We've got an order from a robot-kit brand that only sells online: a 12 V geared DC motor with an encoder, one per driven wheel on small indoor robots. They want 200,000 a year and we need to make it for about 5 dollars. It's listed as 34:1, 350 rpm free, 0.2 N m all day, 1.17 N m held still for a moment, and 9 W at its best. Each wheel carries about 1 kg. Customers run it from ordinary two-wire motor driver boards, and read the encoder at 3.3 or 5 V. They need direction and at least 300 pulses per channel per wheel turn.

It has to fit the brackets and wheels people already own. That means two M3 threads 17 mm apart on the front face, either side of the shaft, and a 25 mm cradle round the first 20 mm behind that face. The shaft is 4 mm, 3.5 mm across an 8 mm long flat, with its tip 12 mm from the face. The brackets clear a boss 7 mm across and 2.5 mm high round the shaft. Keep it within 70 mm behind the face, 22 mm from the shaft line (loose wires aside) and 110 g. Floors are dusty and full of hair.

Returns eat the margin on this kind of thing. People shove wheels on and pull them off by hand, so the shaft must take 100 N either way. It must survive a 1 m drop in its box. A torn lead must not cost us a whole motor; the lead should be at least 130 mm long. As for means, we have presses, plastics moulding, die casting, CNC turning and milling, gear cutting, coil winding and board assembly. Outside, we can call on forgers, powder-metal and rubber firms, extruders, platers, heat treaters, and magnet and spring makers.

# The design

**What the wheel asks of the motor**

At 34:1, 350 rpm at the wheel is 11,900 rpm at the rotor, about 1,250 rad/s. On 12 V that fixes the motor constant at 12 / 1,250 = 9.6 mN m/A. I assume 65% through the gears, so holding 1.17 N m takes 1.17 / (34 × 0.65) = 0.053 N m from the rotor. That is 5.5 A, so the winding and brushes together may have 2.2 ohms. The rated 0.2 N m then draws about 0.9 A.

The wheel's 1 kg puts 10 N on the shaft, which is small. Hands are worse, at 100 N along the shaft. A boxed drop is similar: 1 m stopped in 10 mm of crushed card is 100 g, or 97 N on a 99 g motor.

A brushless motor would wear less, but behind a two-wire driver it needs its own bridge and controller on board. At 5 dollars that loses. I take a brushed motor with two ferrite magnets and three wound teeth.

**Thirty-four to one inside a 25 mm cradle**

Two planetary stages of 5.8:1 would share the load among planets. They need an internal ring of about 58 teeth, six planets on six pins and two carriers. Spur gears do it with a pinion, four double gears, an output gear and two fixed pins, so the price settles it.

How many spur meshes? With four, each gives about 2.4:1. A last mesh of 12:29 at module 0.4 sets its pin 8.2 mm from the axis. The 31-tooth, module 0.35 wheel on that pin reaches another 5.4 mm. That is 13.6 mm, and the case is 11.9 mm in radius inside. With five meshes the pins stand 6.7 and 7 mm out, and the widest sweep is about 11.6 mm. The teeth are 13:32, 13:24, 14:31, 13:24 and 12:22, which multiply to 34.06.

Ten-tooth pinions would shrink the wheels. At module 0.35, though, they leave 0.49 mm of rim round a 2 mm pin, less than one tooth depth. Thirteen teeth leave 1.0 mm.

In a stall the output gear sees 1.17 / 0.00453 = 258 N at its pitch line, and the first wheel only about 27 N. So the faces grow from 1 to 3.7 mm. Spread over face and module, 258 / (3.7 × 0.4) is 174 MPa before any allowance for tooth shape, which rules out plastic gears. I estimate nearly 2,000 MPa on the last flanks in a stall, still to be tested, so the clusters and the output gear are case-hardened 16MnCr5. Each cluster's pinion rises straight from its wheel and leaves a hob no run-out, so the clusters are metal injection moulded. The output gear and the motor pinion are plain enough to hob.

The clusters alternate on the pins, and two brass spacers fill what is left. Each stack floats 0.3 mm between cast pads.

**Case and output shaft**

The case is two zinc die castings, 4.5 mm thick, with a steel sleeve 12 mm long between them. Milling the plates from solid would cost too much at this volume. Casting gives the pockets and screw recesses free, and only the bushing's seat, the motor's pilot, pin holes, post holes and threads are cut. Two brass posts end 0.05 mm short of the front plate, so the case screws clamp the sleeve. The closed sleeve keeps grease in and hair out.

Two ball bearings could carry the shaft, but 10 N doesn't need them. I use one oiled bronze bushing with 7.2 mm of bore. The stall's tooth force of 283 N along the line of action gives 283 / (4 × 7.2) = 10 MPa on average. The gear sits 5 mm off the middle of that bore, so the inner edge sees about 50 MPa. That is close to what sintered bronze bears at rest, so whether the bore keeps its shape through repeated stalls must be tested before release. The bushing's head is the 7 mm boss that the brackets allow.

That head also takes the shove. A crescent ring on the shaft sits sunk in the bushing's mouth, so a push goes into the head and the outside of the plate, and never into the gears. A pull goes through the output gear and a steel washer into the plate's inside. The shaft is hardened stainless steel. Its weakest section is the 3.2 mm ring groove, at 16 × 1.17 / (π × 0.0032³) = 182 MPa in a stall.

**The motor behind it**

The can is drawn from 1 mm steel, 24.4 mm across and 31.5 mm long. The core is 17 mm across in a 17.7 mm magnet bore, and is built of thirty 0.5 mm sheets that lock together in the die. Each tooth has 135 turns of 0.2 mm wire over thin nylon liners. The rotor shaft is 1.99 mm and runs in two sintered bushings.

The magnets rest on stops lanced into the can. A lanced bridge fills one gap between them and a wire hairpin pushes from the other, so the field's angle comes from the can. A key on the brush holder enters the bridge's gap and sets the brushes to the field. The copper-graphite brushes ride on bronze leaves staked to the terminals.

**Counting turns and feeding current**

On the output, 300 pulses need 600 poles; round a 14 mm disc that is 0.07 mm each. On the rotor, 22 poles give 11 pulses, and 11 × 34.06 is just over 374. An optical disc would clog on these floors, so I use a magnet disc and two Hall latches. They stand 90 degrees apart, which with 11 pole pairs gives quadrature and so direction. The gap from latch to disc is 0.55 mm, and the latches work from 2.5 V.

The board is soldered straight to the motor terminals, and a polyester film keeps its joints off the steel. A six-way header at 2 mm pitch takes a bought 150 mm cable, so a torn lead means a new cable. The header opens sideways, which keeps the length for the disc. A moulded ABS cap, 1.3 mm thick and glued to the board, covers disc and latches and adds 2 mm behind them.

**Building and opening it**

The rotor is wound on its shaft. Magnets, hairpin, rotor and brush gear go into the can, with a fork holding the brushes apart, and the rim is staked over the end plate. The pinion is pressed on and the rear plate screwed to the can. Then come spacers and clusters from fast to slow, grease, the sleeve, and the front plate with its shaft. Film, board, disc and cap go on last. Two screws open the gearbox; the motor itself is not repairable.

**Against the brief**

- Ratio: met, 34.06:1.
- 350 rpm free: missed; by how much is to be tested. 12 / (0.0096 × 34.06) = 36.7 rad/s is 350 rpm before friction, which can only lower it, so the coils need fewer turns of thicker wire, worked out from the measured free current, and will draw more in a stall.
- 0.2 N m all day: 0.9 A, inside the connector's 2 A. Heating is to be tested.
- 1.17 N m held: 5.45 A × 9.6 mN m/A × 34.06 × 0.65 = 1.16 N m, so it hangs on the gear efficiency, on the new winding and on the resistance of the fuse asked for below; to be tested.
- 9 W: at 2 A, 0.425 N m × 23.2 rad/s = 9.9 W when cold; to be tested warm.
- 1 kg on the wheel: met. At mid-flat it puts 19 N on the bushing's outer end. At the inner edge the rated torque gives 50 × 0.2 / 1.17 = 9 MPa and the wheel adds under 3 MPa, against about 14 MPa for oiled bronze running slowly.
- Bracket, cradle and shaft sizes: met. The M3 threads are 17 mm apart, the case is 25 mm across for 21 mm, and the boss is 7 mm by 2.5 mm. The shaft is 3.97 mm for 4 mm hubs, 3.5 mm across its 8 mm flat, with its tip 12 mm out.
- Length behind the face: met, 63 mm. Reach from the shaft line: met, under 19 mm with the plug in.
- Mass: met, 99 g.
- Encoder: met by count, 374 pulses per channel with direction, at 3.3 or 5 V. The latches have open-drain outputs, which read nothing without a pull-up. Not all controllers have one, so the board carries a 10 k resistor from the latches' supply to each output. Clean switching across the 0.55 mm gap is to be tested.
- Lead: met, 150 mm and replaceable.
- Ordinary two-wire driver boards: missed. Behind one that doesn't cut a stall, a coil can burn until the fuse asked for below is sized and fitted.
- 100 N push or pull: to be tested. The ring sees only about 26 MPa in shear and the washer 7 MPa, but a pull also hangs on the grip of the pressed gear.
- 1 m drop: to be tested. Even through the cap a blow can reach the disc and latches, so the box holds the motor by its can and leaves the cap free.
- Dust: to be tested. The gears are enclosed once screws fill the two mounting threads. Hair would wind round a bare disc, so the cap covers disc and latches; fine dust can still creep in round the header and under the board.
- 5 dollars: not costed, so not shown; every piece and step has to be priced at 200,000 a year before release. Brushes, spur gears, die-cast plates and the single bushing serve it.

Three weak spots remain. In a stall one 3.5 ohm coil takes up to 12² / 3.5 = 41 W in 1.8 g of copper and warms by up to 60 K a second, and the 5.5 A is beyond the connector's rating. The driver must cut a stall within half a second and otherwise hold the current to 2 A, which many ordinary boards don't do by themselves. So the encoder board must get a resettable fuse in the motor's line; its size has to be found by test, to carry 0.9 A all day yet trip before a stalled coil burns, and its resistance will cost some stall torque. The model below has neither this fuse nor the winding asked for above, and both hold up its release. The mounting threads go right through, so a screw that enters more than about 4.7 mm at the lower hole can reach a gear; the leaflet in the box limits both screws to 4 mm past the bracket. Backlash at the wheel is about 3 degrees by estimate, the price of five meshes.

design.py (build123d, millimetres) builds the pieces and their assembly, and ends with product, the parts list, where each made piece names the folder of its shop programs. Its other words: bodies: what moves as one, the first standing still; joins: how the copies of a body hold; joints: a tree, each at 0 in the pose drawn; couples: gears, screws, belts and cables; cables: drawn only; order: each copy with the way it comes from, and how far; show: about six seconds of the product at work; stands: false if it is held, hung or bolted down; mounted: what a wall, door or bench holds; beside: lies by the product; part_of: the larger machine; in_place: wound, tied or threaded where it sits; yearly: how many are made in a year; spec: the ratings, loads, sizes and flows of such a product; drives: what moves each axis; tools: tool points with their payload. Part 1 of 2:

FILE: design.py
"""25 mm gearmotor: 12 V brushed motor, 34:1 spur gearbox, two-channel Hall encoder, and its cable.

Sizes lie in the gearmotor's own frame: z runs along the axis toward the output, from the motor's
front face; angles are seen from the output end, and the header points to +y.
"""

from collections import namedtuple
from math import acos, asin, cos, degrees, hypot, pi, radians, sin, tan

from build123d import *


# ---- Fits
PRESS, LIGHT_PRESS = 0.03, 0.02  # interference of sized faces, on the diameter: twice IT7, at 7 and at 2 mm
KNURL = 0.06  # interference of a knurl's crests
PLAY = 0.03  # clearance of a running or locating fit between cut faces, on the diameter
MOULD_PLAY = 0.2  # the same round a moulding
END_PLAY = 0.1  # on each side of a thrust washer
OUTPUT_CLOSE_IN, ROTOR_CLOSE_IN = 0.02, 0.01  # a bushing is drawn loose; pressed in on a sizing mandrel, its bore closes by so much, and PLAY is left
LEAD_IN = 0.2
DRAFT, CORE_DRAFT = 0.5, 3  # outside walls; cores of the die castings

# ---- Gearbox case
BOX_D, PLATE_T, SLEEVE_L = 25, 4.5, 12
BOX_L = 2 * PLATE_T + SLEEVE_L
FRONT_PLATE_Z = PLATE_T + SLEEVE_L
SLEEVE_BORE, SEAM = 23.8, 0.1
LIP_D, LIP_BORE, LIP_H = 23.7, 21.9, 1  # centres the sleeve
LIP_GAP = 110  # degrees left open where the first two wheels sweep by
REAR_FLOOR = 3.7  # the rear plate is dished, and the first wheel runs in the dish
NIP = 0.05  # the posts end short of the front plate, so that the case screws clamp the sleeve
POST_L = FRONT_PLATE_Z - REAR_FLOOR - NIP
MOUNT_THREAD, MOUNT_PITCH, MOUNT_SPACING = 3, 0.5, 17  # M3 face of the 25 mm gearmotor family
POST_SPACING, CASE_RECESS_D, CASE_RECESS_DEPTH = 17.5, 5, 2.2
SCREW_D, SCREW_PITCH, SCREW_HOLE = 2, 0.4, 2.65  # M2; the cored holes taper to 2.4, the clearance hole of ISO 273
HEAD_D, HEAD_H, HEAD_RIM, HEAD_TOP_D, CROSS_W, CROSS_DEPTH, CROSS_EYE = 4, 1.6, 0.7, 2.4, 0.5, 1.2, 1.4  # ISO 7045
CASE_SCREW_L, MOTOR_SCREW_L = 6, 4
MOTOR_SCREW_SPACING, MOTOR_RECESS_D, MOTOR_RECESS_DEPTH = 17, 4.6, 1.7
POCKETS = [(4.6, 7.8, 47), (4.6, 7.8, 133), (2.8, 9, 218), (2.8, 9, 322)]  # cored: diameter, radius, angle
POCKET_FLOOR, CAST_FILLET, CAST_STOCK = 1.9, 0.4, 0.6  # the floor's thickness; the stock is on the diameter of cored seats
POST_D, POST_SPIGOT_D, POST_HEAD_D, POST_HEAD_H = 4, 3, 4, 0.5
POST_THREAD_L, POST_HOLE_L = 4.8, 6.4
RIVET_RECESS_D, RIVET_RECESS_DEPTH = 4.6, 0.8

# ---- Gear train, packed with 0.5 g of lithium grease
PRESSURE_ANGLE, THINNING = 20, 0.03  # each tooth is thinned for backlash
MODULES = (0.3, 0.35, 0.3, 0.35, 0.4)  # of the five meshes, from the motor on
PINIONS, WHEELS = (13, 13, 14, 13, 12), (32, 24, 31, 24, 22)  # teeth: 34.06 to 1
SHIFTS = (0.4, 0.5, 0.4, 0.5, 0.5)  # of the pinions; each cluster keeps a rim of 1.2 tooth depths round its bore
TIP_TRIM = 0.03  # off the pinions' tips, so that their lands are wider than twice the hard case
ROOT_RELIEF = 0.1  # modules: the root's fillet starts so far under the form circle of the ISO 53 rack, clear of the mate's tip
FACES = (1, 1, 1.6, 2.4, 3.7)  # the wheels' widths grow with their torque
PIN_RADII, PIN_SPACING = (6.7, 7), 6.7  # both pins from the axis, and from each other
WHEEL_GAPS = (0.6, 0.7, 0.6, 0.5)  # 0.2 of each is left when the wheels float and tilt toward each other
GEAR_FLOAT = 0.1  # each pin's stack floats three times as far
PAD_D, PAD_H = 3.6, 0.2  # thrust pads round the pins
PIN_D, PIN_L, PIN_Z, PIN_KNURL_L, PIN_HOLE_DEPTH = 2, 18, 0.5, 2.8, 2.3
PIN_GROUND_D = PIN_D - PLAY  # the clusters and both plates are reamed to PIN_D
SPACER_D, SPACER_BORE = 3, 2.1
MOTOR_PINION_L, MOTOR_PINION_OVER = 3.2, 0.2  # it stands past the first wheel, for the rotor's end float
CENTRES = (PIN_RADII[0], PIN_SPACING, PIN_SPACING, PIN_SPACING, PIN_RADII[1])
WHEEL_Z = [REAR_FLOOR + PAD_H + GEAR_FLOAT + sum(FACES[:k]) + sum(WHEEL_GAPS[:k]) for k in range(len(FACES))]
FRONT_PAD_Z = FRONT_PLATE_Z - PAD_H
CLUSTER_END = [WHEEL_Z[2] - GEAR_FLOAT, WHEEL_Z[3] - GEAR_FLOAT, WHEEL_Z[3] + FACES[3] + GEAR_FLOAT, FRONT_PAD_Z - GEAR_FLOAT]
PIN_SPREAD = degrees(acos((CENTRES[0] ** 2 + CENTRES[4] ** 2 - CENTRES[1] ** 2) / (2 * CENTRES[0] * CENTRES[4])))
PIN_ANGLES = (270 - PIN_SPREAD / 2, 270 + PIN_SPREAD / 2)
REAR_SPACER_L = WHEEL_Z[1] - WHEEL_Z[0]
FRONT_SPACER_L = FRONT_PAD_Z - CLUSTER_END[2] - GEAR_FLOAT  # keeps the third cluster off the output gear

# ---- Output
SHAFT_D, SHAFT_OUT, ACROSS_FLAT, FLAT_L, FLAT_ANGLE = 4, 12, 3.5, 8, 155  # 4 mm D shaft for wheel hubs
SHAFT_CHAMFER = 0.2
GEAR_BORE, GEAR_RECESS_D, GEAR_RECESS_DEPTH = 3.5, 6.3, 0.8  # the bushing's tail reaches in under the teeth
GEAR_SEAT_L = FACES[4] - GEAR_RECESS_DEPTH
KNURL_D = GEAR_BORE + KNURL
BUSHING_D, BUSHING_OUT, BUSHING_ROUND = 7, 2.5, 0.4  # its head, which bears on the face when a wheel is pushed on
BUSHING_SEAT_D, BUSHING_BORE = 6, SHAFT_D + OUTPUT_CLOSE_IN
MOUTH_D, MOUTH_DEPTH = 5.2, 0.7  # sinks the retaining ring
THRUST_D, THRUST_BORE, THRUST_T = 7.6, 6.2, 0.2  # round the bushing's tail: a pull on the shaft goes into the plate
RING_D, RING_T, GROOVE_D, RING_OPENING = 5, 0.4, 3.2, 2.8  # crescent ring, size 4
GROOVE_W = 0.5  # the narrowest blade
SHAFT_Z = WHEEL_Z[4]
SHAFT_L = BOX_L + SHAFT_OUT - SHAFT_Z
THRUST_Z = FRONT_PLATE_Z - END_PLAY - THRUST_T
BUSHING_IN = BOX_L - (SHAFT_Z + GEAR_SEAT_L + 3 * END_PLAY)  # from its head to its tail
RING_Z = BOX_L + BUSHING_OUT - MOUTH_DEPTH + END_PLAY

# ---- Motor can and field
CAN_D, CAN_L, CAN_CORNER = 24.4, 31.5, 1.5
CAN_T, THREAD_COLLAR_D, THREAD_COLLAR_H = 1, 2.7, 0.5  # each collar takes the metal of its hole, and gives M2 nearly four turns
CAN_BORE = CAN_D - 2 * CAN_T
BAND_D, BAND_L, BAND_RAMP = 24.6, 2.2, 0.3  # the sized mouth
SEAT_D = 23.2  # for the end plate
FIELD_ANGLE = 17  # the line through both magnets
STOP_SPREAD, STOP_W, STOP_L, STOP_DEPTH = 37, 3.2, 1.2, 0.7  # lanced magnet stops
STOP_ANGLES = (FIELD_ANGLE - STOP_SPREAD, FIELD_ANGLE + STOP_SPREAD, FIELD_ANGLE + 180)
BRIDGE_L, BRIDGE_RAMP = 4, 1.5  # lanced into the underside: it fills the gap opposite the spring, stops both magnets and sets the field's angle
STAKE_W, STAKE_H = 1.6, 0.6  # four notches in the rim
STAKE_T, STAKE_IN = 0.4, 1.2  # their lugs lie over the end plate
MAGNET_Z, MAGNET_L, MAGNET_BORE, MAGNET_ARC = -3.7, 18, 17.7, 136  # their front ends lie on the stops
MAGNET_GAP = 180 - MAGNET_ARC  # degrees
SPRING_WIRE, SPRING_FREE = 0.8, 12  # its legs stand 12 degrees open until it is pushed in
SPRING_SEAT_R = (CAN_BORE - SPRING_WIRE) / 2  # each leg lies in the corner between a magnet and the wall
SPRING_SEAT_ANGLE = radians(MAGNET_GAP / 2) - asin(SPRING_WIRE / 2 / SPRING_SEAT_R)
SPRING_R, SPRING_Y = SPRING_SEAT_R * sin(SPRING_SEAT_ANGLE), SPRING_SEAT_R * cos(SPRING_SEAT_ANGLE)
SPRING_Z = -CAN_T - SPRING_WIRE / 2 - SPRING_R  # the centre of its bow, which lies on the can's bottom
SPRING_LEG = round(SPRING_Z - MAGNET_Z + MAGNET_L, 1)
FRONT_BEARING_D, REAR_BEARING_D, BEARING_L = 6.5, 5.5, 2.5
BEARING_FLANGE, BEARING_FLANGE_T = 0.75, 0.8

# ---- Rotor
ROTOR_BORE, ROTOR_SHAFT_L = 2.03, 45  # the bore of both bushings, and of the core's sheets
ROTOR_SHAFT_D = round(ROTOR_BORE - ROTOR_CLOSE_IN - PLAY, 2)  # plain from both ends up to the core's knurl
PRESSED_BORE, GLUED_BORE = round(ROTOR_SHAFT_D - LIGHT_PRESS, 2), round(ROTOR_SHAFT_D + PLAY, 2)  # of the pinion; of the commutator
CORE_SEAT_D = ROTOR_BORE + KNURL
WASHER_D, WASHER_BORE, WASHER_T = 5, 2.2, 0.3  # nylon M2
CORE_D, SHEET_T, SHEETS = 17, 0.5, 30
CORE_HUB_D, TOOTH_W, SHOE_BORE, SLOT_OPENING, SHEET_CORNER = 5.4, 3, 14.6, 2.6, 0.3
TEETH = (0, 120, 240)
DIMPLE_D, DIMPLE_H, DIMPLE_R = 0.9, 0.2, 5  # half-sheared in each tooth: they lock the sheets into one stack
ROTOR_TURN = FIELD_ANGLE - 30
INSULATOR_T, INSULATOR_H, INSULATOR_HUB_D = 0.8, 2.7, 3.8
INSULATOR_D, FENCE_H, FENCE_T, FENCE_ARC = 16.4, 1.5, 0.8, 70
LINER_PLAY, LINER_L = 0.05, 7.4  # the walls of both insulators line each slot, and all but meet in its middle
LINER_T = 0.65  # at the root: the thinnest wall that the mould fills
LINED = LINER_T + LINER_PLAY  # from the steel to the wire
COIL_FROM, COIL_SIDE, COIL_END, COIL_ARC, COIL_WIRE = 2.7, 3, 1.8, 108, 0.2  # 135 turns a tooth, 3.5 ohms
COMMUTATOR_D, COMMUTATOR_L, SEGMENT_T, SEGMENT_ARC = 5, 5.2, 0.4, 108
HUB_D = COMMUTATOR_D - 2 * SEGMENT_T
COLLAR_D, COLLAR_L, TANG_IN = 6.8, 2.2, 0.8  # the collar is moulded round the roots of the segments
HUB_GAP = 0.2  # the hub slides on to a gauge and is bonded with epoxy, which fills this gap: that sets the rotor's end float
DOG_W, DOG_L, DOG_FROM, DOG_TO = 0.9, 0.8, 1.3, 2.5  # the hub's dog enters a notch of the insulator and times the segments to the teeth
TANG_R, TANG_W, TANG_BEND = 4.6, 1, 0.4
VARISTOR_D, VARISTOR_BORE, VARISTOR_T = 8.6, 6.9, 0.6
CORE_L = SHEETS * SHEET_T
ROTOR_TIP_Z = WHEEL_Z[0] + FACES[0] + MOTOR_PINION_OVER
ROTOR_END_Z = ROTOR_TIP_Z - ROTOR_SHAFT_L
FRONT_WASHER_Z = -CAN_T - BEARING_FLANGE_T - END_PLAY - WASHER_T
CORE_Z = FRONT_WASHER_Z - END_PLAY - INSULATOR_H  # its front end
COMMUTATOR_Z = CORE_Z - CORE_L - INSULATOR_H - HUB_GAP  # its front end
SEGMENT_Z = COMMUTATOR_Z - TANG_IN
SEGMENT_L = COMMUTATOR_L - TANG_IN
REAR_WASHER_Z = COMMUTATOR_Z - COMMUTATOR_L - END_PLAY - WASHER_T
ROTOR_MARKS = [z - ROTOR_END_Z for z in (ROTOR_END_Z, CORE_Z - CORE_L, CORE_Z, ROTOR_TIP_Z)]
ROTOR_STEPS = list(zip((ROTOR_SHAFT_D, CORE_SEAT_D, ROTOR_SHAFT_D), ROTOR_MARKS, ROTOR_MARKS[1:]))  # diameter, from, to

# ---- Brush gear
END_PLATE_D, END_PLATE_T, BOSS_D, BOSS_H = 23.1, 1, 6.4, 1.5
END_PLATE_SINK = 1.1  # below the can's rim: room for the board's solder joints
END_PLATE_Z = -CAN_L + END_PLATE_SINK + END_PLATE_T  # its inner face
TERMINAL_SPACING, TERMINAL_W, TERMINAL_T, TERMINAL_OUT, TERMINAL_EYE = 18.1, 2.1, 0.3, 4.2, 1  # size 370 motor
EYELET_PILOT, EYELET_BORE, EYELET_D, EYELET_HEAD_D, EYELET_HEAD_T = 0.6, 1.1, 1.3, 1.7, 0.1  # stakes the leaf to its terminal
ANCHOR_D = 0.8  # the holder's plastic runs through this hole of each terminal
GROMMET_L, GROMMET_W = 4, 2  # slots of the end plate, for the holder's bosses that lead the terminals through
STUD_D, STUD_HEAD_D, STUD_SPACING = 2, 2.8, 14  # heat-staked behind the end plate; the board rests on their heads
SPREADER_D, SPREADER_AT = 2.5, (5, 3.4)  # a fork comes through two holes and holds the leaves apart while the motor is closed
HOLDER_D, HOLDER_T, HOLDER_HOLE = 22.1, 0.9, 7.4
SKIRT_GAP, KEY_L, KEY_PLAY, KEY_LEAD_IN = 0.4, 1.8, 2, 0.8  # behind the magnets; the key's play is in degrees, on each side
WINDOW_W = 4  # the skirt is open behind each terminal, for the punch that sets the eyelet
LEDGE_W, LEDGE_L = 3, 2.2  # round each terminal; the leaf's foot stands on it to be staked
BRUSH_ANGLE, BRUSH_Z, BRUSH_W, BRUSH_L, BRUSH_H, BRUSH_PEG, BRUSH_PEG_L = 90, -26.6, 2, 2, 1.9, 1.2, 0.8
LEAF_T, LEAF_W, LEAF_BEND, LEAF_TIP, LEAF_FREE = 0.15, 2.5, 0.8, 1.6, 14  # bent 14 degrees further than it sits, it presses with 0.33 N
LEAF_X = (TERMINAL_SPACING - TERMINAL_T) / 2
LEAF_Y = COMMUTATOR_D / 2 + BRUSH_H
TERMINAL_Z = BRUSH_Z + LEAF_W / 2  # its inner end
TERMINAL_L = TERMINAL_Z - (END_PLATE_Z - END_PLATE_T - TERMINAL_OUT)
LEDGE_H = BRUSH_Z - LEAF_W / 2 - END_PLATE_Z
SKIRT_H = MAGNET_Z - MAGNET_L - SKIRT_GAP - END_PLATE_Z
SEGMENT_ANGLES = [tooth + BRUSH_ANGLE - FIELD_ANGLE - 60 for tooth in TEETH]  # a gap passes a brush as a tooth passes a magnet's middle

# ---- Encoder
BOARD_D, BOARD_T, BOARD_GAP = 24.6, 1.2, 0.4
BOARD_HOLE, BOARD_SLOT_L, BOARD_SLOT_W = 7, 2.4, 0.6
TAB_ANGLE, TAB_W, TAB_R = 12, 6, 12.3  # stubs of the panel's two tabs
BOARD_Z = -CAN_L - BOARD_GAP  # its underside, which faces the motor
DISC_D, DISC_T, DISC_Z = 14, 4.5, -40  # z of its rear face
DISC_HUB_D, DISC_HUB_L, DISC_DISH_D, DISC_DISH = 5, 1.5, 9.5, 0.6
DISC_BORE, DISC_RIBS, DISC_RIB_D, DISC_GRIP = 2.1, 3, 0.4, 0.03  # the brittle disc is pushed on over crush ribs; their interference is on the diameter
HALL_ANGLES, HALL_R, HALL_LIFT = (225, 315), 8.3, 2.6  # 90 degrees of 22 poles give quadrature
HALL_W, HALL_H, HALL_T, HALL_PITCH, HALL_LEAD, HALL_HOLE = 4, 3.15, 1.5, 1.27, 0.4, 0.75  # TO-92S
LEAD_OUT = 0.8  # leads are clipped this far under the board, beyond their solder cones
FILM_D, FILM_T = 23, 0.2  # lies on the can's lugs, 0.9 under the board, and keeps the joints off the steel
FILM_Z = END_PLATE_Z - END_PLATE_T - STAKE_T - FILM_T
RESISTOR_L, RESISTOR_W, RESISTOR_T, RESISTOR_X = 1.6, 0.8, 0.45, 5.5  # size 0603, one on each side of the axis
CAP_T, CAP_GAP, CAP_ROUND = 1.3, 0.7, 0.5  # the wall is thick enough to leave the header's window outside; the gap is behind the disc
CAP_ROOM = BOARD_Z - BOARD_T - DISC_Z + CAP_GAP  # from the board to the cap's inside

# ---- Connector: six ways; pitch, contacts and footprint are those of JST PH
WAYS, WAY_PITCH, CONTACT, CONTACT_HOLE = 6, 2, 0.5, 0.75
HEADER_W, HEADER_H, HEADER_L, HEADER_WALL, HEADER_FLOOR = 13.9, 4.8, 6, 0.55, 1.2
HEADER_MOUTH, HEADER_SETBACK = 15.8, 6.25  # from the axis to the mouth, and from there back to the row of pins
HEADER_ROW = HEADER_MOUTH - HEADER_SETBACK
HEADER_WINDOW, HEADER_SLIT, HEADER_SLIT_L, HEADER_PIN_H, HEADER_PIN_IN, HEADER_PIN_POINT = 8.4, 0.9, 2.6, 3.1, 0.5, 0.6
PLUG_W, PLUG_H, PLUG_L, PLUG_RIB, PLUG_RIB_SPACING = 12.7, 3.6, 6.3, 0.6, 7
PLUG_GRIP_W, PLUG_GRIP_T, PLUG_GRIP_RAMP, PLUG_CHAMFER = 13.8, 0.9, 1.2, 0.3
PLUG_WAIST, PLUG_WAIST_Y = 0.25, 1.8  # both flanks are relieved behind the nose
PLUG_PIN_Z, PLUG_WIRE_Z, PLUG_CAVITY_W, PLUG_CAVITY_H, PLUG_NOSE, PLUG_ENTRY = 1.7, 2.3, 1.5, 2.4, 0.6, 0.6
SOCKET_L, SOCKET_DEPTH = 5.2, 3.8  # the crimp contact
LANCE_W, LANCE_L, LANCE_SLIT, LANCE_Y, LANCE_GAP, LANCE_TIP = 1.3, 2.6, 0.2, 1.1, 0.3, 0.4
PLUG_AT, PLUG_TURN = (26.6, 15, 0), -4
WIRE_D, WIRE_L = 1.4, 150
WAY_X = [(k - (WAYS - 1) / 2) * WAY_PITCH for k in range(WAYS)]


def polar(r, angle):
    return r * cos(radians(angle)), r * sin(radians(angle))


def slope(height, angle):
    return height * tan(radians(angle))


def involute(angle):
    return tan(angle) - angle


Teeth = namedtuple("Teeth", "module count shift root tip")


def mesh(k):
    """Pinion and wheel. The wheel's shift makes up the centre distance, and each tip clears its mate's root by a quarter module."""
    module, counts, alpha = MODULES[k], (PINIONS[k], WHEELS[k]), radians(PRESSURE_ANGLE)
    working = acos(module * sum(counts) / 2 * cos(alpha) / CENTRES[k])
    shifts = (SHIFTS[k], sum(counts) * (involute(working) - involute(alpha)) / (2 * tan(alpha)) - SHIFTS[k])
    roots = [module * (count / 2 + shift - 1.25) for count, shift in zip(counts, shifts)]
    tips = (CENTRES[k] - roots[1] - module / 4 - TIP_TRIM, CENTRES[k] - roots[0] - module / 4)
    return [Teeth(module, *gear) for gear in zip(counts, shifts, roots, tips)]


PINION_TEETH, WHEEL_TEETH = zip(*[mesh(k) for k in range(len(WHEELS))])
PINS = [polar(r, angle) for r, angle in zip(PIN_RADII, PIN_ANGLES)]
DIMPLES = [polar(DIMPLE_R, tooth) for tooth in TEETH]
POSTS = [(POST_SPACING / 2, 0), (-POST_SPACING / 2, 0)]
MOUNTS = [(0, MOUNT_SPACING / 2), (0, -MOUNT_SPACING / 2)]
MOTOR_SCREWS = [(0, MOTOR_SCREW_SPACING / 2), (0, -MOTOR_SCREW_SPACING / 2)]
TERMINALS = [(TERMINAL_SPACING / 2, 0), (-TERMINAL_SPACING / 2, 0)]
STUDS = [(0, STUD_SPACING / 2), (0, -STUD_SPACING / 2)]
SPREADERS = [SPREADER_AT, (-SPREADER_AT[0], -SPREADER_AT[1])]
UP = (Align.CENTER, Align.CENTER, Align.MIN)
DOWN = (Align.CENTER, Align.CENTER, Align.MAX)


def half_section(*corners):
    """The sketch of a round piece, from corners (radius, z) or (radius, z, fillet)."""
    with BuildSketch() as outline:
        Polygon(*[c[:2] for c in corners], align=None)
        for r, z, size in (c for c in corners if len(c) == 3):
            fillet(outline.vertices().sort_by_distance((r, z, 0))[0], size)
    return Plane.XZ * outline.sketch


def tube_section(outer, bore, length, outer_chamfer=0, bore_chamfer=0):
    """The sketch of a ring that stands on z = 0."""
    r, b, c, d = outer / 2, bore / 2, outer_chamfer, bore_chamfer
    corners = [(b + d, 0), (r - c, 0), (r, c), (r, length - c), (r - c, length), (b + d, length), (b, length - d), (b, d)]
    return half_section(*dict.fromkeys(corners))


def core_pin(diameter, mouth, floor, rounded=CAST_FILLET):
    """What a drafted pin of the die leaves open, from its mouth to its floor."""
    tip = (diameter / 2 - slope(abs(mouth - floor), CORE_DRAFT), floor)
    with BuildPart() as pin:
        revolve(half_section((0, mouth), (diameter / 2, mouth), (*tip, rounded) if rounded else tip, (0, floor)), Axis.Z)
    return pin.part


def gear_outline(teeth):
    """Involute spur teeth with full round roots; the first points along +x."""
    module, count, shift, root, tip = teeth
    alpha, pitch, step = radians(PRESSURE_ANGLE), module * count / 2, 360 / count
    base = pitch * cos(alpha)
    form = hypot(base, pitch * sin(alpha) - module * (1 - shift) / sin(alpha))
    foot = form - ROOT_RELIEF * module
    thickness = module * (pi / 2 + 2 * shift * tan(alpha)) - THINNING
    start = max(base, foot)
    radii = [start + (tip - start) * (k / 5) ** 1.5 for k in range(6)]

    def half_angle(r):
        return degrees(thickness / (2 * pitch) + involute(alpha) - involute(acos(min(base / r, 1))))

    with BuildLine() as tooth:
        for side in (-1, 1):
            Spline([polar(r, side * half_angle(r)) for r in radii])
            if foot < base:
                Line(polar(foot, side * half_angle(base)), polar(base, side * half_angle(base)))
        ThreePointArc(polar(tip, -half_angle(tip)), (tip, 0), polar(tip, half_angle(tip)))
        down = (foot, foot - 4 / 3 * (foot - root))
        Bezier(*[polar(r, half_angle(r)) for r in down], *[polar(r, step - half_angle(r)) for r in reversed(down)])
    with BuildSketch() as outline:
        make_face([edge.rotate(Axis.Z, step * k) for k in range(count) for edge in tooth.edges()])
    return outline.sketch


# ---------------------------------------------------------------- Gearbox


def make_front_plate(machined=True):
    """Zinc die casting; z = 0 is its inner face."""
    r, lip, inner = BOX_D / 2, LIP_D / 2, LIP_BORE / 2
    outer = r - slope(PLATE_T, DRAFT)
    with BuildPart() as plate:
        revolve(half_section((0, 0), (inner, 0), (inner + 0.1, -LIP_H), (lip - LEAD_IN, -LIP_H), (lip, -LEAD_IN), (lip, 0), (r, 0),
                             (outer, PLATE_T, 0.2), (0, PLATE_T)), Axis.Z)
        with Locations(*PINS):
            Cone(PAD_D / 2 - PAD_H, PAD_D / 2, PAD_H, align=DOWN)
        for diameter, radius, angle in POCKETS:
            with Locations(polar(radius, angle)):
                add(core_pin(diameter, 0, PLATE_T - POCKET_FLOOR), mode=Mode.SUBTRACT)
        with Locations(*POSTS):
            add(core_pin(CASE_RECESS_D, PLATE_T, PLATE_T - CASE_RECESS_DEPTH, 0.3), mode=Mode.SUBTRACT)
            add(core_pin(SCREW_HOLE, PLATE_T - CASE_RECESS_DEPTH, 0, 0), mode=Mode.SUBTRACT)
        add(core_pin(BUSHING_SEAT_D - CAST_STOCK, PLATE_T, 0, 0), mode=Mode.SUBTRACT)
        with Locations((0, 0, PLATE_T)):
            Cone(BUSHING_SEAT_D / 2 - 0.45, BUSHING_SEAT_D / 2 + 0.15, 0.6, align=DOWN, mode=Mode.SUBTRACT)
        with Locations(*MOUNTS):
            add(core_pin(MOUNT_THREAD - MOUNT_PITCH - 0.2, PLATE_T, 0, 0), mode=Mode.SUBTRACT)
            with Locations((0, 0, PLATE_T)):
                Cone(1, MOUNT_THREAD / 2 + 0.1, 0.6, align=DOWN, mode=Mode.SUBTRACT)
        if machined:
            Cylinder(BUSHING_SEAT_D / 2, PLATE_T, align=UP, mode=Mode.SUBTRACT)
            with Locations(*MOUNTS):
                Cylinder(MOUNT_THREAD / 2, PLATE_T, align=UP, mode=Mode.SUBTRACT)
            with Locations(*[(x, y, -PAD_H) for x, y in PINS]):
                pin = PIN_D / 2
                Cylinder(pin, PAD_H + PIN_HOLE_DEPTH, align=UP, mode=Mode.SUBTRACT)
                Cylinder(pin - 0.1, PAD_H + PIN_HOLE_DEPTH + 0.6, align=UP, mode=Mode.SUBTRACT)
                Cone(pin + LEAD_IN, pin, LEAD_IN, align=UP, mode=Mode.SUBTRACT)
    return plate.part


def make_rear_plate(machined=True):
    """Zinc die casting; z = 0 lies on the motor."""
    r, lip, inner, top, floor = BOX_D / 2, LIP_D / 2, LIP_BORE / 2, PLATE_T + LIP_H, REAR_FLOOR
    with BuildPart() as plate:
        lip_section = half_section((inner - 0.1, floor), (lip, floor), (lip, PLATE_T + LEAD_IN), (lip - LEAD_IN, top), (inner + 0.1, top))
        revolve(lip_section.rotate(Axis.Z, sum(PIN_ANGLES) / 2 + LIP_GAP / 2), Axis.Z, 360 - LIP_GAP)
        revolve(half_section((0, 0), (r - slope(PLATE_T, DRAFT), 0, 0.2), (r, PLATE_T), (lip, PLATE_T), (lip - 0.05, floor), (0, floor)), Axis.Z)
        with Locations(*[(x, y, floor) for x, y in PINS]):
            Cone(PAD_D / 2, PAD_D / 2 - PAD_H, PAD_H, align=UP)
        for diameter, radius, angle in POCKETS:
            with Locations(polar(radius, angle)):
                add(core_pin(diameter, floor, POCKET_FLOOR), mode=Mode.SUBTRACT)
        with Locations(*MOTOR_SCREWS):
            add(core_pin(MOTOR_RECESS_D, floor, floor - MOTOR_RECESS_DEPTH, 0.1), mode=Mode.SUBTRACT)
            add(core_pin(SCREW_HOLE, 0, floor - MOTOR_RECESS_DEPTH, 0), mode=Mode.SUBTRACT)
        with Locations(*POSTS):
            add(core_pin(RIVET_RECESS_D, 0, RIVET_RECESS_DEPTH, 0.2), mode=Mode.SUBTRACT)
            add(core_pin(POST_SPIGOT_D - CAST_STOCK, RIVET_RECESS_DEPTH, floor, 0), mode=Mode.SUBTRACT)
        add(core_pin(FRONT_BEARING_D - CAST_STOCK, 0, floor, 0), mode=Mode.SUBTRACT)
        Cone(FRONT_BEARING_D / 2 + 0.3, FRONT_BEARING_D / 2 - 0.3, 0.6, align=UP, mode=Mode.SUBTRACT)
        if machined:
            Cylinder((FRONT_BEARING_D + PLAY) / 2, floor, align=UP, mode=Mode.SUBTRACT)
            with Locations(*POSTS):
                Cylinder(POST_SPIGOT_D / 2, floor, align=UP, mode=Mode.SUBTRACT)
            with Locations(*[(x, y, floor + PAD_H) for x, y in PINS]):
                pin = PIN_D / 2
                Cylinder(pin, floor + PAD_H, align=DOWN, mode=Mode.SUBTRACT)
                Cone(pin, pin + LEAD_IN, LEAD_IN, align=DOWN, mode=Mode.SUBTRACT)
    return plate.part


def make_sleeve():
    with BuildPart() as sleeve:
        revolve(tube_section(BOX_D, SLEEVE_BORE, SLEEVE_L, SEAM), Axis.Z)
    return sleeve.part


def make_post(riveted=True):
    """Spacer post; z = 0 is its shoulder on the rear plate. Its tail is riveted over."""
    r, spigot, grip = POST_D / 2, (POST_SPIGOT_D - PLAY) / 2, REAR_FLOOR - RIVET_RECESS_DEPTH
    if riveted:
        tail = [(spigot, -grip), (POST_HEAD_D / 2, -grip), (POST_HEAD_D / 2, -grip - POST_HEAD_H, 0.3), (0, -grip - POST_HEAD_H)]
    else:
        end = -grip - POST_HEAD_H * (POST_HEAD_D / 2 / spigot) ** 2
        tail = [(spigot, end + LEAD_IN), (spigot - LEAD_IN, end), (0, end)]
    with BuildPart() as post:
        revolve(half_section((0, POST_L), (r - LEAD_IN, POST_L), (r, POST_L - LEAD_IN), (r, 0), (spigot, 0), *tail), Axis.Z)
        with Locations((0, 0, POST_L)):
            Cylinder(SCREW_D / 2, POST_THREAD_L, align=DOWN, mode=Mode.SUBTRACT)
            Cylinder((SCREW_D - SCREW_PITCH) / 2, POST_HOLE_L, align=DOWN, mode=Mode.SUBTRACT)
            Cone(SCREW_D / 2, SCREW_D / 2 + 0.1, 0.1, align=DOWN, mode=Mode.SUBTRACT)
    return post.part


def make_cluster(k, stock=0):
    """The wheel of mesh k and the pinion of the next, in one piece. stock is left in the bore for the reamer."""
    length, bore, mouth = CLUSTER_END[k] - WHEEL_Z[k], (PIN_D - stock) / 2, PIN_D / 2 + LEAD_IN
    with BuildPart() as cluster:
        extrude(gear_outline(WHEEL_TEETH[k]), FACES[k])
        extrude(gear_outline(PINION_TEETH[k + 1]), length)
        Cylinder(bore, length, align=UP, mode=Mode.SUBTRACT)
        Cone(mouth, bore, mouth - bore, align=UP, mode=Mode.SUBTRACT)
    return cluster.part


def make_first_cluster():
    return make_cluster(0)


def make_second_cluster():
    return make_cluster(1)


def make_third_cluster():
    return make_cluster(2)


def make_fourth_cluster():
    return make_cluster(3)


def make_gear(teeth, bore, length, recess=0):
    """z = 0 is the face that meets the shaft first; recess is the depth of a hollow in it."""
    with BuildPart() as gear:
        extrude(gear_outline(teeth), length)
        Cylinder(bore / 2, length, align=UP, mode=Mode.SUBTRACT)
        if recess:
            Cylinder(GEAR_RECESS_D / 2, recess, align=UP, mode=Mode.SUBTRACT)
        with Locations((0, 0, recess)):
            Cone(bore / 2 + LEAD_IN, bore / 2, LEAD_IN, align=UP, mode=Mode.SUBTRACT)
    return gear.part


def make_motor_pinion():
    return make_gear(PINION_TEETH[0], PRESSED_BORE, MOTOR_PINION_L)


def make_output_gear():
    return make_gear(WHEEL_TEETH[4], GEAR_BORE, FACES[4], GEAR_RECESS_DEPTH)


def make_spacer(length):
    with BuildPart() as spacer:
        revolve(tube_section(SPACER_D, SPACER_BORE, length), Axis.Z)
    return spacer.part


def make_rear_spacer():
    return make_spacer(REAR_SPACER_L)


def make_front_spacer():
    return make_spacer(FRONT_SPACER_L)


def make_output_shaft():
    """z = 0 is its inner end, with the knurled seat of the gear; the flat faces +x."""
    r, seat, groove = (SHAFT_D - PLAY) / 2, KNURL_D / 2, RING_Z - END_PLAY - SHAFT_Z
    with BuildPart() as shaft:
        revolve(half_section((0, 0), (seat - LEAD_IN, 0), (seat, LEAD_IN), (seat, GEAR_SEAT_L), (r, GEAR_SEAT_L),
                             (r, groove), (GROOVE_D / 2, groove), (GROOVE_D / 2, groove + GROOVE_W), (r, groove + GROOVE_W),
                             (r, SHAFT_L - SHAFT_CHAMFER), (r - SHAFT_CHAMFER, SHAFT_L), (0, SHAFT_L)), Axis.Z)
        with Locations((ACROSS_FLAT - r, 0, SHAFT_L)):
            Box(SHAFT_D, SHAFT_D, FLAT_L, align=(Align.MIN, Align.CENTER, Align.MAX), mode=Mode.SUBTRACT)
    return shaft.part


def make_output_bushing():
    """Oiled sintered bronze; z = 0 is the shoulder of its head, and its tail points to +z."""
    bore, r, head = BUSHING_BORE / 2, (BUSHING_SEAT_D + PRESS) / 2, BUSHING_D / 2
    with BuildPart() as bushing:
        revolve(half_section((bore, -BUSHING_OUT), (head, -BUSHING_OUT, BUSHING_ROUND), (head, 0), (r, 0),
                             (r, BUSHING_IN - LEAD_IN), (r - LEAD_IN, BUSHING_IN), (bore, BUSHING_IN)), Axis.Z)
        with Locations((0, 0, -BUSHING_OUT)):
            Cylinder(MOUTH_D / 2, MOUTH_DEPTH, align=UP, mode=Mode.SUBTRACT)
            Cone(MOUTH_D / 2 + LEAD_IN, MOUTH_D / 2, LEAD_IN, align=UP, mode=Mode.SUBTRACT)
    return bushing.part


def make_thrust_washer():
    with BuildPart() as washer:
        revolve(tube_section(THRUST_D, THRUST_BORE, THRUST_T), Axis.Z)
    return washer.part


def make_retaining_ring():
    with BuildPart() as ring:
        with BuildSketch():
            Circle(RING_D / 2)
            Circle(GROOVE_D / 2, mode=Mode.SUBTRACT)
            Rectangle(RING_D, RING_OPENING, align=(Align.MIN, Align.CENTER), mode=Mode.SUBTRACT)
        extrude(amount=RING_T)
    return ring.part


def make_gear_pin():
    """z = 0 is its knurled tail, which bites into the rear plate."""
    r, crest = PIN_GROUND_D / 2, (PIN_D + KNURL) / 2
    with BuildPart() as pin:
        revolve(half_section((0, 0), (crest - LEAD_IN, 0), (crest, LEAD_IN), (crest, PIN_KNURL_L), (r, PIN_KNURL_L),
                             (r, PIN_L - LEAD_IN), (r - LEAD_IN, PIN_L), (0, PIN_L)), Axis.Z)
    return pin.part


def make_screw(length):
    """ISO 7045 M2 pan head screw with its cross recess."""
    r, top, floor = SCREW_D / 2, HEAD_TOP_D / 2, HEAD_H - CROSS_DEPTH
    with BuildPart() as screw:
        revolve(half_section((0, -length), (r - LEAD_IN, -length), (r, LEAD_IN - length), (r, 0), (HEAD_D / 2, 0), (HEAD_D / 2, HEAD_RIM, 0.5),
                             (top, HEAD_H, 0.8), (0, HEAD_H)), Axis.Z)
        for plane in (Plane.XZ, Plane.YZ):
            with BuildSketch(plane):
                Polygon((-0.35, floor), (0.35, floor), (top, HEAD_H), (-top, HEAD_H), align=None)
            extrude(amount=CROSS_W / 2, both=True, mode=Mode.SUBTRACT)
        with Locations((0, 0, floor)):
            Cone(CROSS_W / 2 + 0.05, CROSS_EYE / 2, CROSS_DEPTH, align=UP, mode=Mode.SUBTRACT)
    return screw.part


# ---------------------------------------------------------------- Motor: can and field


def can_inside():
    """The drawn can's inner outline, from the axis to the rim."""
    r, band = CAN_BORE / 2, BAND_D / 2 - CAN_T
    return [(0, -CAN_T), (r, -CAN_T, CAN_CORNER - CAN_T), (r, BAND_L + BAND_RAMP - CAN_L), (band, BAND_L - CAN_L), (band, -CAN_L)]


def can_outside():
    r, band = CAN_D / 2, BAND_D / 2
    return [(0, 0), (r, 0, CAN_CORNER), (r, BAND_L + BAND_RAMP - CAN_L), (band, BAND_L - CAN_L), (band, -CAN_L)]


def wedge(radius):
    """The room that one face of the wall sweeps when a stop is lanced; the sheared edge lies at z = 0."""
    arc = degrees(STOP_W / (CAN_D / 2))
    with BuildPart() as part:
        revolve(half_section((radius, STOP_L), (radius - STOP_DEPTH, 0), (radius + 0.1, 0), (radius + 0.1, STOP_L)).rotate(Axis.Z, -arc / 2), Axis.Z, arc)
    return part.part


def bridge(radius):
    """The same for the bridge, which lies about +x and is sheared along both edges of the gap between the magnets."""
    foot, top, floor = BRIDGE_L / 2, BRIDGE_L / 2 - BRIDGE_RAMP, radius - STOP_DEPTH
    with BuildPart() as part:
        section = half_section((radius + 0.1, foot), (radius, foot), (floor, top), (floor, -top), (radius, -foot), (radius + 0.1, -foot))
        revolve(section.rotate(Axis.Z, -MAGNET_GAP / 2), Axis.Z, MAGNET_GAP)
    return part.part


def make_can(staked=True):
    """Drawn steel can; z = 0 is the outside of its bottom."""
    with BuildPart() as can:
        revolve(half_section(*can_outside(), *reversed(can_inside())), Axis.Z)
        Cylinder((FRONT_BEARING_D - LIGHT_PRESS) / 2, CAN_T, align=DOWN, mode=Mode.SUBTRACT)  # the zinc makes it PRESS
        with Locations(*MOTOR_SCREWS):
            Cylinder(THREAD_COLLAR_D / 2, CAN_T + THREAD_COLLAR_H, align=DOWN)
            Cylinder(SCREW_D / 2, CAN_T + THREAD_COLLAR_H, align=DOWN, mode=Mode.SUBTRACT)
        with Locations((0, 0, -CAN_L)):
            Cylinder(SEAT_D / 2, CAN_L + END_PLATE_Z, align=UP, mode=Mode.SUBTRACT)
        if staked:
            # lanced stops in front of the magnets, and the bridge between them
            with Locations(*[Location((0, 0, MAGNET_Z), angle) for angle in STOP_ANGLES]):
                add(wedge(CAN_BORE / 2))
                add(wedge(CAN_D / 2), mode=Mode.SUBTRACT)
            with Locations(Location((0, 0, MAGNET_Z - MAGNET_L / 2), FIELD_ANGLE - 90)):
                add(bridge(CAN_BORE / 2))
                add(bridge(CAN_D / 2), mode=Mode.SUBTRACT)
            # four notches in the rim, whose metal lies over the end plate
            seat, band, low = SEAT_D / 2, BAND_D / 2, END_PLATE_Z - END_PLATE_T
            top = low - STAKE_T
            notch = half_section((seat - 0.1, -CAN_L), (band, -CAN_L), (band, STAKE_H - CAN_L), (seat, top), (seat - 0.1, top))
            lug = half_section((seat - STAKE_IN, top), (seat, top), (seat, low), (seat - STAKE_IN, low))
            for quarter in range(4):
                turn = FIELD_ANGLE + 45 + 90 * quarter
                extrude(notch.rotate(Axis.Z, turn), STAKE_W / 2, both=True, mode=Mode.SUBTRACT)
                extrude(lug.rotate(Axis.Z, turn), STAKE_W / 2, both=True)
    return can.part


def make_field_magnet():
    """Ferrite arc about +x; z = 0 is its front end."""
    inner, outer = MAGNET_BORE / 2, CAN_BORE / 2 - 0.02  # leaves a glue line
    with BuildPart() as magnet:
        revolve(half_section((inner, 0), (outer, 0), (outer, -MAGNET_L), (inner, -MAGNET_L)).rotate(Axis.Z, -MAGNET_ARC / 2), Axis.Z, MAGNET_ARC)
    return magnet.part


def make_magnet_spring():
    """Hairpin that pushes the magnets against the can's bridge and wall; its bow points to +z."""
    with BuildPart() as spring:
        with BuildLine(Plane.XZ) as path:
            Line((SPRING_R, -SPRING_LEG), (SPRING_R, 0))
            ThreePointArc((SPRING_R, 0), (0, SPRING_R), (-SPRING_R, 0))
            Line((-SPRING_R, 0), (-SPRING_R, -SPRING_LEG))
        with BuildSketch(Plane.XY.offset(-SPRING_LEG)):
            with Locations((SPRING_R, 0)):
                Circle(SPRING_WIRE / 2)
        sweep(path=path.line)
    return spring.part


def make_rotor_bushing(diameter, stock=0):
    """Oiled sintered bronze; z = 0 is the shoulder of its flange, where the shaft comes in."""
    r, flange, bore, mouth = (diameter + stock) / 2, diameter / 2 + BEARING_FLANGE, (ROTOR_BORE - stock) / 2, ROTOR_BORE / 2 + LEAD_IN
    with BuildPart() as bushing:
        revolve(half_section((bore, mouth - bore - BEARING_FLANGE_T), (mouth, -BEARING_FLANGE_T), (flange, -BEARING_FLANGE_T), (flange, 0), (r, 0),
                             (r, BEARING_L - LEAD_IN), (r - LEAD_IN, BEARING_L), (bore, BEARING_L)), Axis.Z)
    return bushing.part


def make_front_bushing():
    return make_rotor_bushing(FRONT_BEARING_D)


def make_rear_bushing():
    return make_rotor_bushing(REAR_BEARING_D + LIGHT_PRESS)  # the end plate's zinc makes it PRESS


# ---------------------------------------------------------------- Motor: rotor


def make_rotor_shaft():
    """z = 0 is its rear end. It is knurled under the core, which is pressed on to a gauge, and ground everywhere else."""
    steps = [(d / 2, z) for d, start, end in ROTOR_STEPS for z in (start, end)]
    tail, tip = steps[0][0], steps[-1][0]
    with BuildPart() as shaft:
        revolve(half_section((0, 0), (tail - LEAD_IN, 0), (tail, LEAD_IN), *steps[1:-1],
                             (tip, ROTOR_SHAFT_L - LEAD_IN), (tip - LEAD_IN, ROTOR_SHAFT_L), (0, ROTOR_SHAFT_L)), Axis.Z)
    return shaft.part


def core_outline(diameter, cover=0):
    """Three teeth with their pole shoes, grown into the slots by cover; the first points along +x."""
    with BuildSketch() as outline:
        Circle(diameter / 2)
        Circle(SHOE_BORE / 2 - cover, mode=Mode.SUBTRACT)
        with PolarLocations(0, len(TEETH), 60):
            Rectangle(diameter, SLOT_OPENING, align=(Align.MIN, Align.CENTER), mode=Mode.SUBTRACT)
        with PolarLocations(0, len(TEETH)):
            Rectangle(SHOE_BORE / 2 + 0.3, TOOTH_W + 2 * cover, align=(Align.MIN, Align.CENTER))
        Circle(CORE_HUB_D / 2 + cover)
        fillet(outline.vertices(), SHEET_CORNER)
    return outline.sketch


def slot_outline(cover):
    """The three slots between the teeth, less cover all round."""
    with BuildSketch() as slots:
        Circle(SHOE_BORE / 2 - cover)
        Circle(CORE_HUB_D / 2 + cover, mode=Mode.SUBTRACT)
        with PolarLocations(0, len(TEETH)):
            Rectangle(CORE_D / 2, TOOTH_W + 2 * cover, align=(Align.MIN, Align.CENTER), mode=Mode.SUBTRACT)
        fillet(slots.vertices(), SHEET_CORNER)
    return slots.sketch


def make_lamination():
    """Its dimples stand toward the front, each in the pit of the next sheet."""
    with BuildPart() as sheet:
        extrude(core_outline(CORE_D), SHEET_T)
        Hole(ROTOR_BORE / 2)
        with Locations(*DIMPLES):
            Cylinder(DIMPLE_D / 2, SHEET_T + DIMPLE_H, align=UP)
            Cylinder(DIMPLE_D / 2, DIMPLE_H, align=UP, mode=Mode.SUBTRACT)
    return sheet.part


def make_core_insulator():
    """z = 0 lies on the core. Three walls plug into the slots, line them and key it to the teeth; the fences keep the end turns in."""
    hub, shoe, bore = INSULATOR_HUB_D / 2, SHOE_BORE / 2 - LINED, (ROTOR_SHAFT_D + MOULD_PLAY) / 2
    liner, room = slot_outline(LINER_PLAY), slot_outline(LINED)
    with BuildPart() as insulator:
        extrude(core_outline(INSULATOR_D, LINED), INSULATOR_T)
        with BuildSketch():
            add(liner)
            add(room, mode=Mode.SUBTRACT)
            with PolarLocations(shoe - 1, len(TEETH), 60):
                Rectangle(CORE_D, SLOT_OPENING + 2 * SHEET_CORNER, align=(Align.MIN, Align.CENTER), mode=Mode.SUBTRACT)
        extrude(amount=-LINER_L, taper=DRAFT)
        revolve(half_section((0, INSULATOR_T), (hub, INSULATOR_T), (hub - 0.05, INSULATOR_H), (0, INSULATOR_H)), Axis.Z)
        fence = half_section((shoe + 0.05, INSULATOR_T), (shoe + 0.05 + FENCE_T, INSULATOR_T),
                             (shoe + FENCE_T, INSULATOR_T + FENCE_H), (shoe + 0.1, INSULATOR_T + FENCE_H))
        for tooth in TEETH:
            revolve(fence.rotate(Axis.Z, tooth - FENCE_ARC / 2), Axis.Z, FENCE_ARC)
        Hole(bore)
        Cone(bore + LEAD_IN, bore, LEAD_IN, align=UP, mode=Mode.SUBTRACT)
        with Locations(*DIMPLES):
            Cylinder((DIMPLE_D + MOULD_PLAY) / 2, DIMPLE_H + 0.05, align=UP, mode=Mode.SUBTRACT)
        with Locations((0, 0, INSULATOR_H)):
            Box(hub, DOG_W + MOULD_PLAY, DOG_L, align=(Align.MIN, Align.CENTER, Align.MAX), mode=Mode.SUBTRACT)
    return insulator.part


def make_coil():
    w, h, outer = TOOTH_W + 2 * LINED, CORE_L + 2 * INSULATOR_T, SHOE_BORE / 2 - LINED
    end = h / 2 + COIL_END
    bed = core_outline(INSULATOR_D, LINED)
    with BuildPart() as coil:
        room = half_section((COIL_FROM, -end, 0.6), (outer, -end, 0.6), (outer, end, 0.6), (COIL_FROM, end, 0.6))
        revolve(room.rotate(Axis.Z, -COIL_ARC / 2), Axis.Z, COIL_ARC)
        with BuildSketch(Plane.YZ):
            RectangleRounded(w + 2 * COIL_SIDE, 2 * end + 0.2, COIL_SIDE)
        extrude(amount=CORE_D / 2, mode=Mode.INTERSECT)
        extrude(bed, h / 2, both=True, mode=Mode.SUBTRACT)
    return coil.part


def make_commutator_segment(trim=0):
    """Copper bar about +x; z = 0 is the front face of its tang. trim is what the press leaves on the edges that the hub encloses."""
    inner, outer, root = HUB_D / 2, COMMUTATOR_D / 2, -SEGMENT_T - TANG_BEND - 0.1
    bar = half_section((inner, root + trim), (outer, root + trim), (outer, -SEGMENT_L), (inner, -SEGMENT_L))
    tang = half_section((inner, root), (inner, 0, SEGMENT_T + TANG_BEND), (TANG_R, 0), (TANG_R, -SEGMENT_T), (outer, -SEGMENT_T, TANG_BEND), (outer, root))
    with BuildPart() as segment:
        revolve(tang.rotate(Axis.Z, -90), Axis.Z, 180)
        Box(2 * TANG_R + 1, TANG_W + 2 * trim, SEGMENT_L, mode=Mode.INTERSECT)
        revolve(bar.rotate(Axis.Z, -90), Axis.Z, 180)
        split(bisect_by=Plane.YZ.offset(polar(outer, SEGMENT_ARC / 2)[0] - trim))  # both long edges are trimmed in one plane
    return segment.part


def make_commutator_hub(segments=True, bore=GLUED_BORE):
    """Moulded into the three segments, of a plastic that bears their soldering; z = 0 is the front face of its collar."""
    r, mouth = bore / 2, GLUED_BORE / 2 + LEAD_IN
    with BuildPart() as hub:
        revolve(half_section((mouth, 0), (COLLAR_D / 2, 0), (COLLAR_D / 2, -COLLAR_L), (HUB_D / 2, -COLLAR_L),
                             (HUB_D / 2, -COMMUTATOR_L), (r, -COMMUTATOR_L), (r, r - mouth)).rotate(Axis.Z, SEGMENT_ANGLES[0] + 60), Axis.Z)
        with Locations((DOG_FROM, 0)):
            Box(DOG_TO - DOG_FROM, DOG_W, DOG_L, align=(Align.MIN, Align.CENTER, Align.MIN))
        if segments:
            with Locations(*[Location((0, 0, -TANG_IN), angle) for angle in SEGMENT_ANGLES]):
                add(make_commutator_segment(), mode=Mode.SUBTRACT)
    return hub.part


def make_varistor():
    with BuildPart() as ring:
        revolve(tube_section(VARISTOR_D, VARISTOR_BORE, VARISTOR_T), Axis.Z)
    return ring.part


def make_rotor_washer():
    with BuildPart() as washer:
        revolve(tube_section(WASHER_D, WASHER_BORE, WASHER_T), Axis.Z)
    return washer.part


# ---------------------------------------------------------------- Motor: brush gear


def make_end_plate():
    """z = 0 is its inner face; the drawn collar holds the rear bushing."""
    with BuildPart() as plate:
        with BuildSketch():
            Circle(END_PLATE_D / 2)
            with Locations(*TERMINALS):
                SlotOverall(GROMMET_L, GROMMET_W, rotation=90, mode=Mode.SUBTRACT)
            with Locations(*STUDS):
                Circle((STUD_D + MOULD_PLAY) / 2, mode=Mode.SUBTRACT)
            with Locations(*SPREADERS):
                Circle(SPREADER_D / 2, mode=Mode.SUBTRACT)
        extrude(amount=-END_PLATE_T)
        Cylinder(BOSS_D / 2, END_PLATE_T + BOSS_H, align=DOWN)
        Hole(REAR_BEARING_D / 2)
    return plate.part

def make_brush_holder(slots=True, staked=True):
    """z = 0 lies on the end plate. Its skirt shuts the magnet spring in, and its key between the magnets sets the brushes to the field."""
    r, lean = HOLDER_D / 2, slope(SKIRT_H + KEY_L, DRAFT + 0.1)
    top, key, head = SKIRT_H + KEY_L, MAGNET_GAP / 2 - KEY_PLAY, END_PLATE_Z - END_PLATE_T - BOARD_Z
    with BuildPart() as holder:
        revolve(half_section((HOLDER_HOLE / 2, 0), (r, 0), (r - lean, top), (r - lean - HOLDER_T, top),
                             (r - 2 * lean - HOLDER_T, HOLDER_T, 0.3), (HOLDER_HOLE / 2, HOLDER_T)), Axis.Z)
        with BuildSketch(Plane.XY.offset(SKIRT_H)):
            Circle(HOLDER_D / 2 + 1)
            Polygon((0, 0), polar(HOLDER_D, FIELD_ANGLE - 90 - key), polar(HOLDER_D, FIELD_ANGLE - 90 + key), align=None, mode=Mode.SUBTRACT)
        extrude(amount=KEY_L, mode=Mode.SUBTRACT)
        chamfer(holder.edges().group_by(Axis.Z)[-1].filter_by(GeomType.LINE), KEY_LEAD_IN)
        with BuildSketch():
            with Locations(*TERMINALS):
                Rectangle(LEDGE_L, LEDGE_W)
        extrude(amount=LEDGE_H)
        with BuildSketch(Plane.YZ):
            w, rim = WINDOW_W / 2, WINDOW_W / 2 + slope(SKIRT_H, 2 * DRAFT)
            Polygon((-w, LEDGE_H), (w, LEDGE_H), (rim, SKIRT_H), (-rim, SKIRT_H), align=None)
        extrude(amount=r, both=True, mode=Mode.SUBTRACT)
        with BuildSketch():
            with Locations(*TERMINALS):
                SlotOverall(GROMMET_L - MOULD_PLAY, GROMMET_W - MOULD_PLAY, rotation=90)
        extrude(amount=BOARD_Z - END_PLATE_Z)
        chamfer(holder.edges().group_by(Axis.Z)[0], LEAD_IN)
        with Locations(*SPREADERS):
            Cylinder(SPREADER_D / 2, HOLDER_T, align=UP, mode=Mode.SUBTRACT)
        with Locations(*STUDS):
            Cylinder(STUD_D / 2, END_PLATE_T if staked else END_PLATE_T + head * (STUD_HEAD_D / STUD_D) ** 2, align=DOWN)
            if staked:
                with Locations((0, 0, -END_PLATE_T)):
                    Cylinder(STUD_HEAD_D / 2, head, align=DOWN)
        if slots:
            with Locations(*[(x, y, TERMINAL_Z - END_PLATE_Z) for x, y in TERMINALS]):
                add(make_terminal(staked=False), mode=Mode.SUBTRACT)
    return holder.part


def make_terminal(staked=True):
    """Flat brass tag; z = 0 is its inner end. A punch through the holder's window pushes an eyelet out of it toward -x, through the leaf, and an anvil flares it."""
    leaf_side = Plane((-TERMINAL_T / 2, 0, -LEAF_W / 2), z_dir=(-1, 0, 0))
    with BuildPart() as terminal:
        with BuildSketch(Plane.YZ) as outline:
            Rectangle(TERMINAL_W, TERMINAL_L, align=(Align.CENTER, Align.MAX))
            fillet(outline.vertices().group_by(Axis.Y)[0], 0.8)
            with Locations((0, TERMINAL_W / 2 - TERMINAL_L)):
                Circle(TERMINAL_EYE / 2, mode=Mode.SUBTRACT)
            with Locations((0, END_PLATE_Z - TERMINAL_Z)):
                Circle(ANCHOR_D / 2, mode=Mode.SUBTRACT)
        extrude(amount=TERMINAL_T / 2, both=True)
        with Locations(leaf_side):
            if staked:
                Cylinder(EYELET_D / 2, LEAF_T, align=UP)
                with Locations((0, 0, LEAF_T)):
                    Cylinder(EYELET_HEAD_D / 2, EYELET_HEAD_T, align=UP)
            Hole((EYELET_BORE if staked else EYELET_PILOT) / 2)
    return terminal.part


def make_brush_leaf():
    """Bronze leaf round the motor's axis: its foot lies on the terminal at +x, and its arm carries the brush at +y."""
    x, y, t = LEAF_X, LEAF_Y, LEAF_T
    with BuildPart() as leaf:
        with BuildSketch() as outline:
            Polygon((x - t, -TERMINAL_W / 2), (x, -TERMINAL_W / 2), (x, y + t), (-LEAF_TIP, y + t), (-LEAF_TIP, y), (x - t, y), align=None)
            fillet(outline.vertices().sort_by_distance((x, y + t, 0))[0], LEAF_BEND + t)
            fillet(outline.vertices().sort_by_distance((x - t, y, 0))[0], LEAF_BEND)
        extrude(amount=LEAF_W / 2, both=True)
        with Locations(Plane.XZ.offset(-y)):
            Cylinder(BRUSH_PEG / 2, 4 * t, mode=Mode.SUBTRACT)
        with Locations(Plane.YZ.offset(x)):
            Cylinder(EYELET_D / 2, 4 * t, mode=Mode.SUBTRACT)
    return leaf.part


def make_brush():
    """Copper-graphite block at +y of the motor's axis, bedded to the commutator."""
    with BuildPart() as brush:
        with BuildSketch():
            Rectangle(BRUSH_W, LEAF_Y, align=(Align.CENTER, Align.MIN))
            Circle(COMMUTATOR_D / 2, mode=Mode.SUBTRACT)
        extrude(amount=BRUSH_L / 2, both=True)
        with BuildSketch(Plane.XZ.offset(-LEAF_Y)):
            Circle((BRUSH_PEG - PLAY) / 2)
        extrude(amount=-BRUSH_PEG_L)
    return brush.part


# ---------------------------------------------------------------- Encoder and cable

# The board's own frame has z away from the motor and y toward the header, so its x runs against the gearmotor's.
HALL_PLACES = [Location(polar(HALL_R, 180 - angle), 270 - angle) for angle in HALL_ANGLES]
HALL_X = (HALL_PITCH, 0, -HALL_PITCH)  # leads 1 (supply), 2 (ground), 3 (output): left to right, seen on the marked face, which looks to +y


def board_outline():
    with BuildSketch() as outline:
        Circle(BOARD_D / 2)
        Rectangle(2 * TAB_R, TAB_W, rotation=-TAB_ANGLE)
    return outline.sketch


def make_encoder_board():
    with BuildPart() as board:
        with BuildSketch():
            add(board_outline())
            Circle(BOARD_HOLE / 2, mode=Mode.SUBTRACT)
            with Locations(*TERMINALS):
                SlotOverall(BOARD_SLOT_L, BOARD_SLOT_W, rotation=90, mode=Mode.SUBTRACT)
            with Locations(*[(x, HEADER_ROW) for x in WAY_X]):
                Circle(CONTACT_HOLE / 2, mode=Mode.SUBTRACT)
            with Locations(*HALL_PLACES), Locations(*[(x, 0) for x in HALL_X]):
                Circle(HALL_HOLE / 2, mode=Mode.SUBTRACT)
        extrude(amount=BOARD_T)
    return board.part


def make_board_insulator():
    """Polyester film; the rear boss and the studs pass through its middle, and the terminals' bosses key it."""
    with BuildPart() as film:
        with BuildSketch() as outline:
            Circle(FILM_D / 2)
            Circle(BOARD_HOLE / 2, mode=Mode.SUBTRACT)
            SlotCenterToCenter(STUD_SPACING, STUD_HEAD_D + MOULD_PLAY, rotation=90, mode=Mode.SUBTRACT)
            with PolarLocations((TERMINAL_SPACING - GROMMET_W) / 2, len(TERMINALS)):
                Rectangle(FILM_D, GROMMET_L, align=(Align.MIN, Align.CENTER), mode=Mode.SUBTRACT)
            fillet([corner for corner in outline.vertices() if abs(corner.Y) > 1], 0.5)
        extrude(amount=FILM_T)
    return film.part


def make_hall_latch():
    """TO-92S on its leads; z = 0 is the top of the board, and the marked face looks to +y."""
    with BuildPart() as latch:
        with BuildSketch(Plane.XY.offset(HALL_LIFT)) as outline:
            Rectangle(HALL_W, HALL_T)
            chamfer(outline.vertices().group_by(Axis.Y)[-1], 0.6)
        extrude(amount=HALL_H)
        with Locations(*[(x, 0, HALL_LIFT) for x in HALL_X]):
            Box(HALL_LEAD, HALL_LEAD, HALL_LIFT + BOARD_T + LEAD_OUT, align=DOWN)
    return latch.part


def make_magnet_disc():
    """22 poles round its rim; z = 0 is its rear face."""
    bore, crest, top = DISC_BORE / 2, (ROTOR_SHAFT_D - DISC_GRIP) / 2, DISC_T + DISC_HUB_L
    with BuildPart() as disc:
        revolve(half_section((bore, DISC_DISH), (DISC_DISH_D / 2, DISC_DISH), (DISC_DISH_D / 2, 0), (DISC_D / 2, 0, 0.2), (DISC_D / 2, DISC_T, 0.2),
                             (DISC_HUB_D / 2, DISC_T), (DISC_HUB_D / 2, top), (bore, top)), Axis.Z)
        with Locations((0, 0, top)):
            with PolarLocations(crest + DISC_RIB_D / 2, DISC_RIBS):
                Cylinder(DISC_RIB_D / 2, top - DISC_DISH, align=DOWN)
            Cone(crest - LEAD_IN, bore + LEAD_IN, bore - crest + 2 * LEAD_IN, align=DOWN, mode=Mode.SUBTRACT)
    return disc.part


def make_resistor():
    """Pull-up of one channel; z = 0 is the top of the board."""
    with BuildPart() as resistor:
        Box(RESISTOR_W, RESISTOR_L, RESISTOR_T, align=UP)
    return resistor.part
